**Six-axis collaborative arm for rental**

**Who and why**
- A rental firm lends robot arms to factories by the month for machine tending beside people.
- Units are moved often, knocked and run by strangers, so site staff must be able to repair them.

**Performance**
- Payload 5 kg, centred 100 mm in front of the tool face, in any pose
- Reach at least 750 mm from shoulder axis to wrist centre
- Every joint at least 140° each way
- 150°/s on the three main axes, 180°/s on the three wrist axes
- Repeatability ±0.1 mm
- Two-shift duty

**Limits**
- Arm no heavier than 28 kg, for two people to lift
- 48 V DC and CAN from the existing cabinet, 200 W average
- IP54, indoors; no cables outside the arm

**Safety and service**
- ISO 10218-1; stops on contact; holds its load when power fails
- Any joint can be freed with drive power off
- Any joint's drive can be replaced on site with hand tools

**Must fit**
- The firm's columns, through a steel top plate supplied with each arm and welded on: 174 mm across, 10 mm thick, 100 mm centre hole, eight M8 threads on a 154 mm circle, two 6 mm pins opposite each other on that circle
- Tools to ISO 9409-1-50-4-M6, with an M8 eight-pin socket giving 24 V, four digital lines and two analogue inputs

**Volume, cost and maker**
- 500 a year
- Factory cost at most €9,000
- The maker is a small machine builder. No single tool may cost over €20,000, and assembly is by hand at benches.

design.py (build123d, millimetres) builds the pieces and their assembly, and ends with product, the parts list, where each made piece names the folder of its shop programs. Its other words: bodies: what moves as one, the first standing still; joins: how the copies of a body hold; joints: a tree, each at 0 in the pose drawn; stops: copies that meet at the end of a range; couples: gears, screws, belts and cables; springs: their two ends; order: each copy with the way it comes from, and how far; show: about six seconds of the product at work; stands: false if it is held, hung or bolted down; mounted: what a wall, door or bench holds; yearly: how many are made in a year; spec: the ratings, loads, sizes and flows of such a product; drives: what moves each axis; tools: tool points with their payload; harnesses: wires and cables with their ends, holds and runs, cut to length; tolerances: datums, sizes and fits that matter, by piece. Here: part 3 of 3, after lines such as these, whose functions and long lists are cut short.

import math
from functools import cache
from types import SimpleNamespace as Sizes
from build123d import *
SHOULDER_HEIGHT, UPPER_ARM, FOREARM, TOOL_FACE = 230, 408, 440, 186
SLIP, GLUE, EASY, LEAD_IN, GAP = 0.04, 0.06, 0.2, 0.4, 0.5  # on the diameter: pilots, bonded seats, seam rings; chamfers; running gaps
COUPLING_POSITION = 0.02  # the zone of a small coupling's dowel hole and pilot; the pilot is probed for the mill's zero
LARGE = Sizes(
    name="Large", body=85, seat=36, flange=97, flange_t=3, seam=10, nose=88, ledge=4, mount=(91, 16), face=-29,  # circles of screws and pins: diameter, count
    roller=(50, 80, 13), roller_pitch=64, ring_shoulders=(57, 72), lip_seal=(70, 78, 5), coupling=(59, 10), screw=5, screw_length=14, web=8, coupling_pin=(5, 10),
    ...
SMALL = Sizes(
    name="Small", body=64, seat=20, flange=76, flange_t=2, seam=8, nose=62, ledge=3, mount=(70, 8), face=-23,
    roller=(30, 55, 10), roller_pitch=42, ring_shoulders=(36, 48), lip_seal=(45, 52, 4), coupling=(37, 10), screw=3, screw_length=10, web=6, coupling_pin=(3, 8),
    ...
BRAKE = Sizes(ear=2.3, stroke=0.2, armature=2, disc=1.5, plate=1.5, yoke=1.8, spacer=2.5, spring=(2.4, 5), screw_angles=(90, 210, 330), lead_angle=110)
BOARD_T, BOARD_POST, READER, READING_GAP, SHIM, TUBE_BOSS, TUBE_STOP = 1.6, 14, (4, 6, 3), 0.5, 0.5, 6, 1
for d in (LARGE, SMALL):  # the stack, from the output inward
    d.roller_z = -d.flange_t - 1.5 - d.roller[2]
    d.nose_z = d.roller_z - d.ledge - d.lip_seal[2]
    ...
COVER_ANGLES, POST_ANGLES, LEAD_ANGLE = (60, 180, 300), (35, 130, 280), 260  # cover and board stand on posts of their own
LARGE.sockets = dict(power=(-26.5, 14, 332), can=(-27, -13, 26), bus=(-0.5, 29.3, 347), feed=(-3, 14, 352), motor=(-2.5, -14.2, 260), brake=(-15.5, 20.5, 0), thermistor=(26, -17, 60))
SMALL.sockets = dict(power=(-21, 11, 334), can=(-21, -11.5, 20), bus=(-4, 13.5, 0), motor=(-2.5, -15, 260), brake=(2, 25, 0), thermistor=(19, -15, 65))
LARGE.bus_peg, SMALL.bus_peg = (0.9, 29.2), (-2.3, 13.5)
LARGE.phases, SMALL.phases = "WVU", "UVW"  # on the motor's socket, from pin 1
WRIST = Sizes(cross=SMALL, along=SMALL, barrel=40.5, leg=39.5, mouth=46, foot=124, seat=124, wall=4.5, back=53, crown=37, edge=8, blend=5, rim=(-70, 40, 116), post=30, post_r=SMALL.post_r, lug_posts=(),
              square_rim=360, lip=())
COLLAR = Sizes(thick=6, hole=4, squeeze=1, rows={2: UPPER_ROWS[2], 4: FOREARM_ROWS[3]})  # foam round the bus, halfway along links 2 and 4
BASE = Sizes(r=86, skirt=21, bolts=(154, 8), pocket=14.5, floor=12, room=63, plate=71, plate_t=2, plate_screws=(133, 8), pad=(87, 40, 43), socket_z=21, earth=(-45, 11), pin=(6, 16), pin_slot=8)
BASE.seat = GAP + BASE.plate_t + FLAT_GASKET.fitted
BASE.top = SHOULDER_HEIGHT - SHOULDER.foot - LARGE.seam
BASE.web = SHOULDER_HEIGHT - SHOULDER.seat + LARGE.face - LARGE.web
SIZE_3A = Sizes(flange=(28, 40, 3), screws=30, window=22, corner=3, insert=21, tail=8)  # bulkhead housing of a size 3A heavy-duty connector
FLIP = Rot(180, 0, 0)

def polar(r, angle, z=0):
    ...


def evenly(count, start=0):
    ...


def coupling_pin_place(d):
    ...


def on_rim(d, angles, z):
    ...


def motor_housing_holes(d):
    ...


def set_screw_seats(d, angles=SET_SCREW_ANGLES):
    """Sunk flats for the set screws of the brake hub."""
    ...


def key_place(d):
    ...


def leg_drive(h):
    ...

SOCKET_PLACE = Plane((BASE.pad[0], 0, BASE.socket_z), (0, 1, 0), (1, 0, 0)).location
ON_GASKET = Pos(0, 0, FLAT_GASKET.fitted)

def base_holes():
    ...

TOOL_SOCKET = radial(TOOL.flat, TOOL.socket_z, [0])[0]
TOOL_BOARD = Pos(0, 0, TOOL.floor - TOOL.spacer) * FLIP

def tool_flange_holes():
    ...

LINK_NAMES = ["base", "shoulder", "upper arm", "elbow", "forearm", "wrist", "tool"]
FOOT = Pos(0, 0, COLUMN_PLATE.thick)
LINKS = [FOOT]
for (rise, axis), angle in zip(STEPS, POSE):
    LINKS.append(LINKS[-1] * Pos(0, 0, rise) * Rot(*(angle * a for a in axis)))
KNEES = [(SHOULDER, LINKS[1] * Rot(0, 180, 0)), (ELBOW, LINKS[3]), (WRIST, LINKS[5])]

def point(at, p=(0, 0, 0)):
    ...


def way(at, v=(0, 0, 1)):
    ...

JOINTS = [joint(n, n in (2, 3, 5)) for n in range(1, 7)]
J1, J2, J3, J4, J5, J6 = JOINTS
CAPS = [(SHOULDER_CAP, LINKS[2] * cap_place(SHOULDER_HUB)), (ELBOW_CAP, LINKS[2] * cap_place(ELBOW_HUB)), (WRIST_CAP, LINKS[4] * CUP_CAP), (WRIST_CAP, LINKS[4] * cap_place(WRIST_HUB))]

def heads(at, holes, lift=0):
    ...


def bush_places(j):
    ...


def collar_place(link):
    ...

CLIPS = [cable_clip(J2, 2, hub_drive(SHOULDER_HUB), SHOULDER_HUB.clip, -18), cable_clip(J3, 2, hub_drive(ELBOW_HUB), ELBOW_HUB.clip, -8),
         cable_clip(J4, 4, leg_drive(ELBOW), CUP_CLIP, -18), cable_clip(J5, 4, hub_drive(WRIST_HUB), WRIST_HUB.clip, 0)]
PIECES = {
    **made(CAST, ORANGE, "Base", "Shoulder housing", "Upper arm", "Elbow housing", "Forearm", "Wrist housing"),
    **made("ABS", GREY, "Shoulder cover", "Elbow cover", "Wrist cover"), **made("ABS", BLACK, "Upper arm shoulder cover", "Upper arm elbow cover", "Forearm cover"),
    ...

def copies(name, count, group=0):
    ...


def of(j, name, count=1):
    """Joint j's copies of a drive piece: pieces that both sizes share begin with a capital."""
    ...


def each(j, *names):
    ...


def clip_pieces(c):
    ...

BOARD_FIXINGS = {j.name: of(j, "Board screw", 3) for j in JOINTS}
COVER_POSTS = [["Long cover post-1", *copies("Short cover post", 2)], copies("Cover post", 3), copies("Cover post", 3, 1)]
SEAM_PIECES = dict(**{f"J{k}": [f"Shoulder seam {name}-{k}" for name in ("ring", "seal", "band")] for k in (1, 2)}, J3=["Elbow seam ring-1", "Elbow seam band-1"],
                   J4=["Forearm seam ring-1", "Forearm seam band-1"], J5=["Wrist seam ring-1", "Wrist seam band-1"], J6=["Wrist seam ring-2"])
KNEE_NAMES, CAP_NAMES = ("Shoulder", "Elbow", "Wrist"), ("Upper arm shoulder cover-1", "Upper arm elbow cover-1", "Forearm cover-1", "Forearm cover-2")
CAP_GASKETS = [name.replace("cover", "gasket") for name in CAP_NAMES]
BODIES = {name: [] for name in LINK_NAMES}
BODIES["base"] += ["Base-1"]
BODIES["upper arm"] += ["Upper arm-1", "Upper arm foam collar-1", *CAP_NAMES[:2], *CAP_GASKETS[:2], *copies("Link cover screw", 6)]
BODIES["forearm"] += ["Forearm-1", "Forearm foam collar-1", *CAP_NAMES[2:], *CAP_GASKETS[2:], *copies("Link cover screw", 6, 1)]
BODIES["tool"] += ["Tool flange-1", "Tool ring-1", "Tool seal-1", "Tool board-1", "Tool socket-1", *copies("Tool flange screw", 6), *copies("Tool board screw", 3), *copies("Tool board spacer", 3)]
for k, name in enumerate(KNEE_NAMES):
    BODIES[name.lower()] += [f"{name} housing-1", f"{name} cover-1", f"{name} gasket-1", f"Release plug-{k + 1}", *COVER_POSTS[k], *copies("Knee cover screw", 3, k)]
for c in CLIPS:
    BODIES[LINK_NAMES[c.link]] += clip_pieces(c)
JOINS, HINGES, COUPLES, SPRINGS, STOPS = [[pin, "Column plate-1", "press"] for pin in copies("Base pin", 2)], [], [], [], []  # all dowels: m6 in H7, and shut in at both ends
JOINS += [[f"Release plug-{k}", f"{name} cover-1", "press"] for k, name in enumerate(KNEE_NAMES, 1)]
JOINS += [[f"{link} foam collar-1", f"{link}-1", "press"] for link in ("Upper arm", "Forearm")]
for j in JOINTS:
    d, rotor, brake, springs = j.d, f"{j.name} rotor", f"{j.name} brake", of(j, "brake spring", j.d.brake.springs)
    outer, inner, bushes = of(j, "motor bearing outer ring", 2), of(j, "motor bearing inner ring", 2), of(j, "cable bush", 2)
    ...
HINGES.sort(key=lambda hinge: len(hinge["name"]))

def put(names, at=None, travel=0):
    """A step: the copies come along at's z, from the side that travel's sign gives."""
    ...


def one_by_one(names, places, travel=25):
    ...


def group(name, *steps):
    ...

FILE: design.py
def drive_steps(j):
    """A drive is built and tested as a cartridge."""
    d, balls = j.d, list(zip(of(j, "motor bearing outer ring", 2), of(j, "motor bearing inner ring", 2)))
    front, rear = (lambda names: put(names, j.at, -135)), (lambda names: put(names, j.at, 135))
    bushes, set_screws = of(j, "cable bush", 2), one_by_one(of(j, "Set screw", 2), heads(j.at, set_screw_seats(d)), 40)
    return [
        group(f"{j.name} front plate", put(of(j, "front plate")), front(of(j, "shaft seal"))),
        group(f"{j.name} shaft", put(of(j, "motor shaft")), front(of(j, "rotor")), rear(list(balls[1])), front(list(balls[0])), front(of(j, "tube seal")), front(f"@{j.name} front plate"),
              put(of(j, "Cam key"), j.at * key_place(d), 40), front(of(j, "wave generator")), front(of(j, "circlip"))),
        group(f"{j.name} stator", put(of(j, "motor housing")), front(of(j, "wave washer")), front(each(j, "stator", "windings"))),
        group(f"{j.name} tube", put(of(j, "cable tube")), front(of(j, "tube flange")), front(bushes[0])),
        group(f"{j.name} board", put(of(j, "drive board")), front(of(j, "Encoder reader", 2)), rear(bushes[1])),
        group(f"{j.name} drive", put(of(j, "bearing cap")), rear(each(j, "output bearing outer ring", "output bearing inner ring")), front(of(j, "output seal")), front(of(j, "output flange")),
              rear(of(j, "clamp disc")), rear(of(j, "gear housing")), rear(of(j, "Cartridge screw", 4)),
              rear(of(j, "flexspline")), rear(of(j, "cup pin", 2)), rear(of(j, "cup screw", d.cup_screws[1])), rear(of(j, "circular spline")),
              rear(f"@{j.name} shaft"), rear(of(j, "spline screw", d.spline_screws[1])), rear(f"@{j.name} stator"),
              *one_by_one(of(j, "Motor housing screw", 4), heads(j.at, motor_housing_holes(d)[0])),
              front(f"@{j.name} tube"), front(of(j, "Tube flange screw", 4)), front(of(j, "coupling pin")), rear(each(j, "tail bearing outer ring", "tail bearing inner ring")),
              rear(of(j, "brake hub")), *set_screws, rear(of(j, "Board post", 3)),
              rear(each(j, "brake magnet", "brake coil", "brake armature", "brake disc") + of(j, "brake spring", d.brake.springs)), rear(of(j, "Brake screw", 3)),
              rear(of(j, "motor encoder ring")), rear(of(j, "Encoder ring screw", 3)), rear(of(j, "encoder shim")), rear(of(j, "output encoder ring")),
              rear(f"@{j.name} board"), rear(BOARD_FIXINGS[j.name]))]


def knee_steps(name, *joints):
    fitted = [step for j in joints for step in (put(of(j, "Mount pin"), j.at, -20), put(f"@{j.name} drive", j.at, -170), put(of(j, "mount screw", j.d.mount[1]), j.at, -50),
                                                *(put(s, j.at, -60) for s in SEAM_PIECES[j.name]))]
    return [*(step for j in joints for step in drive_steps(j)), group(name.lower(), put(f"{name} housing-1"), *fitted)]


def coupled(j, what):
    """The next link comes onto joint j and is screwed to the output flange; then the bus is clipped to it."""
    return [put(what, j.at, 70 if j.n % 2 else -70), put(of(j, "coupling screw", j.d.coupling[1]), j.at, -70), *(put(name, c.seat, 60) for c in CLIPS if c.j is j for name in clip_pieces(c))]


ORDER = [
    *knee_steps("Shoulder", J1, J2), *knee_steps("Elbow", J4, J3), *knee_steps("Wrist", J6, J5),
    group("foot", put("Base-1"), put("Base socket gasket-1", SOCKET_PLACE, 30), put("Base socket-1", SOCKET_PLACE, 30), put(copies("Socket screw", 2), SOCKET_PLACE, 40),
          *one_by_one(["Earth washer-1", "Earth screw-1"], 2 * base_holes()[4].at), put("Base vent-1", FOOT, 20), *coupled(J1, "@shoulder"),
          put("Base gasket-1", Pos(), -20), put("Base plate-1", Pos(), -20), put(copies("Base plate screw", BASE.plate_screws[1]), Pos(), -20)),
    group("tool flange", put("Tool flange-1"), put(copies("Tool board spacer", 3), LINKS[6], -50), put("Tool board-1", LINKS[6], -50),
          put(copies("Tool board screw", 3), LINKS[6], -50), put("Tool socket-1", LINKS[6] * TOOL_SOCKET, 20)),
    put("Column plate-1"), put(copies("Base pin", 2), FOOT, 20), put("@foot", FOOT, 30),
    *({"put": [bolt], "path": [[0, 0, 45], list(polar(80, a))]} for bolt, a in zip(copies("Anchor bolt", BASE.bolts[1]), evenly(BASE.bolts[1], 22.5))),
    *coupled(J2, "Upper arm-1"), {"put": ["Upper arm foam collar-1"], "in_place": "threaded"}, *coupled(J3, "@elbow"),
    *coupled(J4, "Forearm-1"), {"put": ["Forearm foam collar-1"], "in_place": "threaded"}, *coupled(J5, "@wrist"), *coupled(J6, "Tool ring-1"),
    put("Tool seal-1", LINKS[6], 20), put("@tool flange", LINKS[6], 40), *one_by_one(copies("Tool flange screw", 6), heads(LINKS[6], tool_flange_holes()[0])),
    *one_by_one(COVER_POSTS, (J2.at, J3.at, J5.at), 60),
    *(step for k, (name, j) in enumerate(zip(KNEE_NAMES, (J2, J3, J5))) for step in (put(f"{name} gasket-1", j.at, 80), put(f"{name} cover-1", j.at, 80), put(copies("Knee cover screw", 3, k), j.at, 25))),
    *(step for k, (name, (_, at)) in enumerate(zip(CAP_NAMES, CAPS)) for step in (put(CAP_GASKETS[k], at, 25), put(name, at, 25), put(copies("Link cover screw", 3, k), at, 25))),
    *one_by_one(copies("Release plug", 3), (J2.at, J3.at, J5.at)),
    put("Base plug-1", SOCKET_PLACE, 30),
]

# ---------------------------------------------------------------- wiring
# 48 V, 10 A, and 16 A for the seconds of a move: from the cabinet's supply, behind its slow 10 A fuse and the stop button's contactors, to the base socket, whose shell earths the base.
#   The cabinet's brake chopper (on at 53 V) and its resistor lie on the arm's side of fuse and contactors. Each drive board has its DC link (C40 on) and a suppressor (D5),
#   and shorts its motor if the rail passes 56 V.
#   The supply runs with the CAN pair from board to board: Base, J1, Shoulder supply and Shoulder, Upper arm, J3, Elbow, Forearm, J5, Wrist and Tool harnesses.
#   The wires are fine-stranded silicone (AWG18 bears 16 A, AWG22 9 A), twisted all the way. Each drive is threaded on the bench at the middle of its travel:
#   half a turn each way along its tube strains the 0.08 strands by about 0.1 %.
#   Past J3 it takes 3 A: the 4 A fuse F1 on J3's board guards the thinner wires and their 5 A plugs. R4 on the tool board ends the CAN pair.
#   In upper arm and forearm the bus is sleeved, clipped at both ends and centred by a foam collar; its latching plug pair lies beside the clip, under the cover.
# 12 V, 0.15 A and 3.3 V, 0.15 A: made on each drive board, for its gate drivers, processor and encoders. The converter starts at 40 V and stops under 37 V (R31, R32).
# GATE: that 12 V behind Q10, which conducts only while the processor retriggers the watchdog U13 every 10 ms. Without it the bridge and both brake switches are off.
# 24 V, 0.8 A: made on the tool board, by a converter that limits the current; the Tool socket harness takes it, four digital lines and two analogue inputs to the M8 socket.
# Each motor: the three half bridges of its own drive board, socket J4, by its motor leads; 9 A and 14 A peak on J1 to J3, 1.8 A and 3 A peak on J4 to J6.
# Each winding's thermistor: socket J7, by its thermistor leads; R14 senses the bridge's heat.
# Each brake: socket J5, by its brake leads, between two switches: Q8 to the supply, worked by GATE, and Q7 to ground, pulsed at 20 kHz by the processor through U14 and Q13
#   (24 V to open, 8 V to hold). The processor reads the coil's voltage back (R40, R41) and tries each switch alone before it opens a brake.
# Both encoders of a joint: read heads U10 and U11, soldered under that board.
# The stop button has the drives brake the motors and close the brakes, then cuts the 48 V. Whatever a processor or one switch does, the rail is under 37 V
#   some 40 ms later and every brake closes; a falling J2 generates about 5 V by then.
# Freeing a joint without drive power: put a 24 V battery on the base socket, support the link, peel the plug out of the joint's cover and hold a button.
#   SW1 opens the brake under that cover, SW2 that of the drive in the leg, by the fifth wire between the two boards. They work Q7 and Q8 directly, with processor
#   and bridge dead, and the brake closes when the button is let go. Under 18 V (D6), and while the drive's own supply is up (Q12), they do nothing.
#   All drives of a size have the same board; the buttons of one in a leg serve only on the test bench.
BUS = (("+48V", "red"), ("GND", "black"), ("CANH", "white"), ("CANL", "blue"))
PHASE_COLOURS = dict(U="red", V="yellow", W="black")
TOOL_LINES = (("GND", "white"), ("+24V", "brown"), ("IO1", "green"), ("IO2", "yellow"), ("IO3", "grey"), ("IO4", "pink"), ("AI1", "blue"), ("AI2", "red"))
LARGE.cut = Sizes(tube=135, power=30, can=32, motor=37, brake=44, thermistor=40)  # free lengths
SMALL.cut = Sizes(tube=110, power=24, can=26, motor=57, brake=45, thermistor=35)
CUT = Sizes(inlet=38, base=(40, 45), j1=(85, 110), shoulder=60, shoulder_supply=60, upper_arm=(36, 179, 178, 24), j3=75, elbow=80, forearm=(22, 162, 130, 12), j5=55, wrist=54,
            tool_power=90, tool_can=70, tool_socket=37)  # of two, the first is the supply's and the second the CAN pair's; of four: to the first clip, the collar, the last clip and the plug


def socket_of(j, ref, **words):
    return {"board": of(j, "drive board")[0], "ref": ref, **words}


def over_board(j, x, y, height):
    return point(j.at, (x, y, j.d.board_z + BOARD_T + height))


def in_link(n, *places):
    return [point(LINKS[n], (0, -offset, z)) for offset, z in places]


def wire_end(copy, by, at, pitch, **words):
    return {"on": copy, "by": by, "at": point(at), "out": way(at), "row": way(at, (0, 1, 0)), "pitch": pitch, **words}


def motor_leads(j):
    d, large = j.d, j.d is LARGE
    bow = [(36, -7), (37, -1)] if large else [(27, 2), (26, 11), (21, 16)]
    return {"name": f"{j.name} motor leads", "after": BOARD_FIXINGS[j.name][0],
            "ends": {"motor": wire_end(*of(j, "windings"), "lead", j.at * Rot(0, 0, LEAD_ANGLE) * Pos(d.lead_r, 0, d.rear_z - 1), 2.05 if large else 1.3), "drive": socket_of(j, "J4", fitted_in_place=True)},
            "runs": [["motor", d.cut.motor, *(over_board(j, *polar(r, LEAD_ANGLE, z)) for r, z in bow), "drive"]],
            "wires": [[phase, f"motor.{k}", f"drive.{k}", f"AWG{16 if large else 22} PTFE {PHASE_COLOURS[phase]}", 14 if large else 3] for k, phase in enumerate(d.phases, 1)]}


def thermistor_leads(j):
    r = j.d.lead_r
    return {"name": f"{j.name} thermistor leads", "after": BOARD_FIXINGS[j.name][0],
            "ends": {"sensor": wire_end(*of(j, "windings"), "lead", j.at * Pos(r, 0, j.d.rear_z - 1), 0.9), "drive": socket_of(j, "J7", fitted_in_place=True)},
            "runs": [["sensor", j.d.cut.thermistor, over_board(j, r, 0, -4), over_board(j, r - 2, -4, 2.5), "drive"]],
            "wires": [[net, f"sensor.{k}", f"drive.{k}", "AWG28 PTFE white", 0.01] for k, net in enumerate(("T_MOTOR", "GND"), 1)]}


def brake_leads(j):
    (x, y, _), (u, v, _) = polar(j.d.post_r + 1, BRAKE.lead_angle), j.d.sockets["brake"]
    return {"name": f"{j.name} brake leads", "after": BOARD_FIXINGS[j.name][0],
            "ends": {"coil": wire_end(*of(j, "brake magnet"), "lead", j.at * on_rim(j.d, [BRAKE.lead_angle], j.d.pole_z)[0], 1.2), "drive": socket_of(j, "J5", keyed="upright, where the CAN plug lies flat")},
            "runs": [["coil", j.d.cut.brake, over_board(j, x, y, 6), over_board(j, (x + u) / 2, (y + v) / 2, 13), "drive"]],
            "wires": [[net, f"coil.{k}", f"drive.{k}", "AWG26 PTFE blue", 0.7] for k, net in enumerate(("COIL", "BRAKE"), 1)]}


def through(j):
    """The bus from the mouth of joint j's tube to its board."""
    n, d = j.name, j.d
    return {"ends": {f"{n} power": socket_of(j, "J1", out=way(j.at, polar(1, d.sockets["power"][2]))), f"{n} can": socket_of(j, "J2", fitted_in_place=True)},
            "holds": {f"{n} {side}": {"by": bush, "at": point(at, (0, 0, -1.25)), "along": way(at)} for side, bush, at in zip(("mouth", "board"), of(j, "cable bush", 2), bush_places(j))},
            "runs": [twisted(f"{n} mouth", d.cut.tube, f"{n} board"), [f"{n} board", d.cut.power, over_board(j, -7, 4, 9), f"{n} power"],
                     twisted(f"{n} board", d.cut.can, over_board(j, -7, -4, 8), f"{n} can")],
            "pins": [f"{n} power.1", f"{n} power.2", f"{n} can.1", f"{n} can.2"]}


def twisted(*via):
    return {"via": list(via), "cover": "twisted"}


def forked(start, cuts):
    return [twisted(start, cut, plug) for cut, plug in zip(cuts, ("power", "can"))]


def inline(n, out, plugs, after, mates, frame=None):
    """One side of the plug pairs in link n at which two sub-assemblies part; plugs: name, kind and place."""
    frame = LINKS[n] if frame is None else frame
    ends = {name: {"by": by, "at": point(frame, at), "out": way(frame, out), "row": way(frame, (1, 0, 0) if out[0] == 0 else (0, 1, 0)), "body": LINK_NAMES[n], "after": after,
                   "mates": f"{mates}.{name}", **({"amps": 13} if by.startswith("Mini-Fit") else {})} for name, by, at in plugs}  # Mini-Fit with its high-current contacts
    return {"ends": ends, "pins": [f"{name}.{k}" for name, by, _ in plugs for k in ((2, 1) if by == "XT30" else range(1, 4 // len(plugs) + 1))]}


def bus(name, after, a, b, runs, gauge, amps):
    """48 V and CAN from one group of ends to the other; gauge: of the supply's wires and of the pair's."""
    return {"name": name, "after": after, "ends": a["ends"] | b["ends"], "holds": a.get("holds", {}) | b.get("holds", {}), "runs": a.get("runs", []) + runs + b.get("runs", []),
            "wires": [[net, start, end, f"AWG{gauge[k // 2]} silicone {colour}", amps if k < 2 else 0.05] for k, ((net, colour), start, end) in enumerate(zip(BUS, a["pins"], b["pins"]))]}


def lone_end(name, end):
    return {"ends": {name: end}, "pins": [f"{name}.{k}" for k in range(1, 5)]}


def knee_link(name, along, cross, ref, pins, cut, points, gauge, amps, plus="+48V"):
    """From the leg's drive, plugged before that goes in, to the cross drive, plugged under the cover; pins: those of the bus's nets, 0 for one that goes another way."""
    place = KNEES[(along.n - 1) // 2][1]
    return {"name": name, "after": BOARD_FIXINGS[along.name][0], "ends": {"leg": socket_of(along, ref), "cross": socket_of(cross, ref, after=of(cross, "mount screw", cross.d.mount[1])[0])},
            "runs": [twisted("leg", cut, *(point(place, p) for p in points), "cross")],
            "wires": [[net if k else plus, f"leg.{pin}", f"cross.{pin}", f"AWG{gauge} silicone {colour}", amps if k < 2 else 0.05] for k, ((net, colour), pin) in enumerate(zip(BUS, pins)) if pin]
            + [["FREE>FREE_LEG", "leg.5", "cross.6", "AWG26 silicone yellow", 0.01]] * (ref == "J3")}


def coupling_step(j):
    return of(j, "coupling screw", j.d.coupling[1])[0]


def link_run(name, first, last, plugs, cuts, points, gauge, amps):
    """The bus along a link: from the tube's mouth through clip, foam collar and clip to the plug pair. The wires stay twisted inside the braid."""
    holds = {side: {"by": clip_pieces(c)[1], "at": point(c.eye), "along": way(c.eye, (1, 0, 0)), "after": clip_pieces(c)[2]} for side, c in (("first clip", first), ("last clip", last))}
    collar, middle = f"{name} foam collar-1", collar_place(first.link)
    holds["collar"] = {"by": collar, "at": point(middle, (0, 0, COLLAR.thick / 2)), "along": way(middle), "after": collar}
    runs = [twisted(f"{first.j.name} mouth", cuts[0], "first clip"), {"via": ["first clip", cuts[1], *points, "collar", cuts[2], "last clip"], "cover": "braid"}, ["last clip", cuts[3], "plug"]]
    return bus(name, BOARD_FIXINGS[first.j.name][0], through(first.j), inline(last.link, (1, 0, 0), plugs, coupling_step(last.j), last.j.name, last.eye) | {"holds": holds}, runs, gauge, amps)


def link_tail(c, link, plugs, cut, loop, gauge, amps):
    """From that plug pair, in a loop under the cover, into the next joint."""
    j = c.j
    return bus(j.name, BOARD_FIXINGS[j.name][0], inline(c.link, (-1, 0, 0), plugs, coupling_step(j), link, c.eye), through(j),
               [twisted(f"{j.name} mouth", cut, *(point(c.seat, p) for p in loop), "plug")], gauge, amps)


TOOL_END = {"ends": {"tool power": {"board": "Tool board-1", "ref": "J1", "fitted_in_place": True}, "tool can": {"board": "Tool board-1", "ref": "J2", "fitted_in_place": True}},
            "pins": ["tool power.1", "tool power.2", "tool can.1", "tool can.2"]}
BASE_PLUGS = [("power", "XT30", (10, 36, 14)), ("can", "JST SM 2", (10, 46, 14))]
ELBOW_PLUGS, WRIST_PLUGS = [("plug", "Mini-Fit 2x2", (-32, -7, 1))], [("plug", "Micro-Fit 2x2", (-19.8, -0.5, 0.5))]
HARNESSES = [
    bus("Base", "Base socket-1", lone_end("inlet", wire_end("Base socket-1", "lead", FOOT * SOCKET_PLACE * ON_GASKET * Pos(0, 0, -SIZE_3A.tail) * FLIP, 3.2)),
        inline(0, (1, 0, 0), BASE_PLUGS, coupling_step(J1), "J1") | {"holds": {"fork": {"at": point(FOOT, (48, 16, 16)), "along": [-0.3, 1, 0]}}},
        [twisted("inlet", CUT.inlet, "fork"), *forked("fork", CUT.base)], (16, 22), 10),
    bus("J1", BOARD_FIXINGS["J1"][0], inline(0, (-1, 0, 0), BASE_PLUGS, coupling_step(J1), "Base"), through(J1),
        [twisted("J1 mouth", CUT.j1[0], point(FOOT, (-12, 8, 14)), point(FOOT, (-20, 26, 14)), "power"),
         twisted("J1 mouth", CUT.j1[1], point(FOOT, (-18, 2, 14)), point(FOOT, (-30, 30, 14)), "can")], (18, 26), 10),
    knee_link("Shoulder supply", J1, J2, "J6", (2, 1), CUT.shoulder_supply, [(12, 28, 50), (12, 36, 36)], 16, 8),
    knee_link("Shoulder", J1, J2, "J3", (0, 0, 3, 4), CUT.shoulder, [(21, 26, 48), (21, 33, 34)], 22, 0),
    link_run("Upper arm", *CLIPS[:2], ELBOW_PLUGS, CUT.upper_arm, in_link(2, (118, 100)), (18, 26), 5),
    link_tail(CLIPS[1], "Upper arm", ELBOW_PLUGS, CUT.j3, [(-33, 3, 11), (-47, 12, 14), (-58, 4, 12)], (18, 26), 5),
    knee_link("Elbow", J4, J3, "J3", (1, 2, 3, 4), CUT.elbow, [(13, 22, 55), (14, 40, 46), (20, 43, 26)], 22, 3, "+48V>BUS"),  # BUS: the 48 V at a large board's socket J3, behind its fuse
    link_run("Forearm", *CLIPS[2:], WRIST_PLUGS, CUT.forearm, in_link(4, (42, 171), (56, 190), (70, 228)), (22, 26), 2),
    link_tail(CLIPS[3], "Forearm", WRIST_PLUGS, CUT.j5, [(-20, 3, 10), (-30, 9, 12), (-37, 0, 9)], (22, 26), 2),
    knee_link("Wrist", J6, J5, "J3", (1, 2, 3, 4), CUT.wrist, [(14, 22, 42), (14, 33, 35), (14, 37, 22)], 22, 1.5),
    bus("Tool", BOARD_FIXINGS["J6"][0], through(J6), TOOL_END,
        [["J6 mouth", CUT.tool_power, *(point(LINKS[6] * TOOL_BOARD, p) for p in ((9, -4, 7), (22, 3, 8), (14, 14, 8), (-2, 5, 6))), "tool power"],
         {"via": ["J6 mouth", CUT.tool_can, *(point(LINKS[6] * TOOL_BOARD, p) for p in ((-6, -6, 10), (-18, -2, 12), (-16, 8, 10), (-5, 8, 6))), "tool can"], "cover": "twisted"}], (22, 26), 0.5),
    {"name": "Tool socket", "after": "Tool socket-1",
     "ends": {"board": {"board": "Tool board-1", "ref": "J3", "fitted_in_place": True}, "socket": wire_end("Tool socket-1", "lead", LINKS[6] * TOOL_SOCKET * Pos(0, 0, -4.5) * FLIP, 0.8)},
     "runs": [["board", CUT.tool_socket, "socket"]],
     "wires": [[net, f"board.{k}", f"socket.{k}", f"AWG28 PTFE {colour}", 0.8 if k < 3 else 0.15] for k, (net, colour) in enumerate(TOOL_LINES, 1)]},
    *(leads(j) for j in JOINTS for leads in (motor_leads, thermistor_leads, brake_leads)),
]


def pin_to_pilot(d, at, side):
    """A coupling's dowel hole is held to its face and its pilot; side: 1 on the output flange, -1 on the link."""
    r = (d.lip_seal[0] - SLIP * (side > 0)) / 2
    face, pilot = point(at, (r - 1, 0, d.face)), point(at, (r, 0, d.face + 1))
    return {"general": "ISO 2768-mK", "datums": [face, pilot],
            "features": [{"at": pilot, "position": COUPLING_POSITION}, {"at": point(at * coupling_pin_place(d), (0, 0, 2 * side)), "size": "H7", "position": COUPLING_POSITION}]}


BRAKES_OFF, BRAKES_ON = ({f"{j.name} brake": at for j in JOINTS} for at in (BRAKE.stroke, 0))
product = {
    "name": "Six-axis collaborative robot arm, 5 kg",
    "yearly": 500,
    "pieces": PIECES, "bodies": BODIES, "joins": JOINS, "joints": HINGES, "couples": COUPLES, "springs": SPRINGS, "stops": STOPS, "order": ORDER, "harnesses": HARNESSES,
    "drives": [{"joint": j.name, "by": each(j, "stator", "rotor"), "brake": True,
                **({"rated": 130, "peak": 200, "speed": 150} if j.d is LARGE else {"rated": 20, "peak": 34, "speed": 180})} for j in JOINTS],
    "tolerances": {"Small output flange": pin_to_pilot(SMALL, Pos(), 1), "Tool ring": pin_to_pilot(SMALL, leg_drive(WRIST), -1),
                   "together": [[f"{d.name} clamp disc", f"{d.name} output flange"] for d in (LARGE, SMALL)]},
    "tools": [{"on": "Tool flange-1", "at": point(LINKS[6], (0, 0, TOOL_FACE)), "payload_kg": 5}],
    "stands": False, "mounted": ["Column plate-1"],  # this plate is welded to the cell's column
    "spec": {"grams": 24000 + 1200,  # the arm, and the column's plate
             "volts": 48, "watts": 200, "ip": 54, "mates": [["Tool flange-1", "PCD 50"], ["Base-1", "PCD 154"]]},
    "show": [
        {"move": BRAKES_OFF, "seconds": 0.2},
        {"move": {"J2": -74, "J3": 50, "J5": 24}, "seconds": 1.3},
        {"move": {"J2": -45, "J3": 65, "J5": -20, "J6": 90}, "seconds": 0.9},
        {"move": {"J1": 180, "J4": 90, "J5": -60}, "seconds": 1.5},
        {"move": {"J2": -85, "J3": 70, "J4": 0, "J5": -75, "J6": -90}, "seconds": 1.3},
        {"move": {j.name: 0 for j in JOINTS}, "seconds": 1.7},
        {"move": BRAKES_ON, "seconds": 0.2}],
}
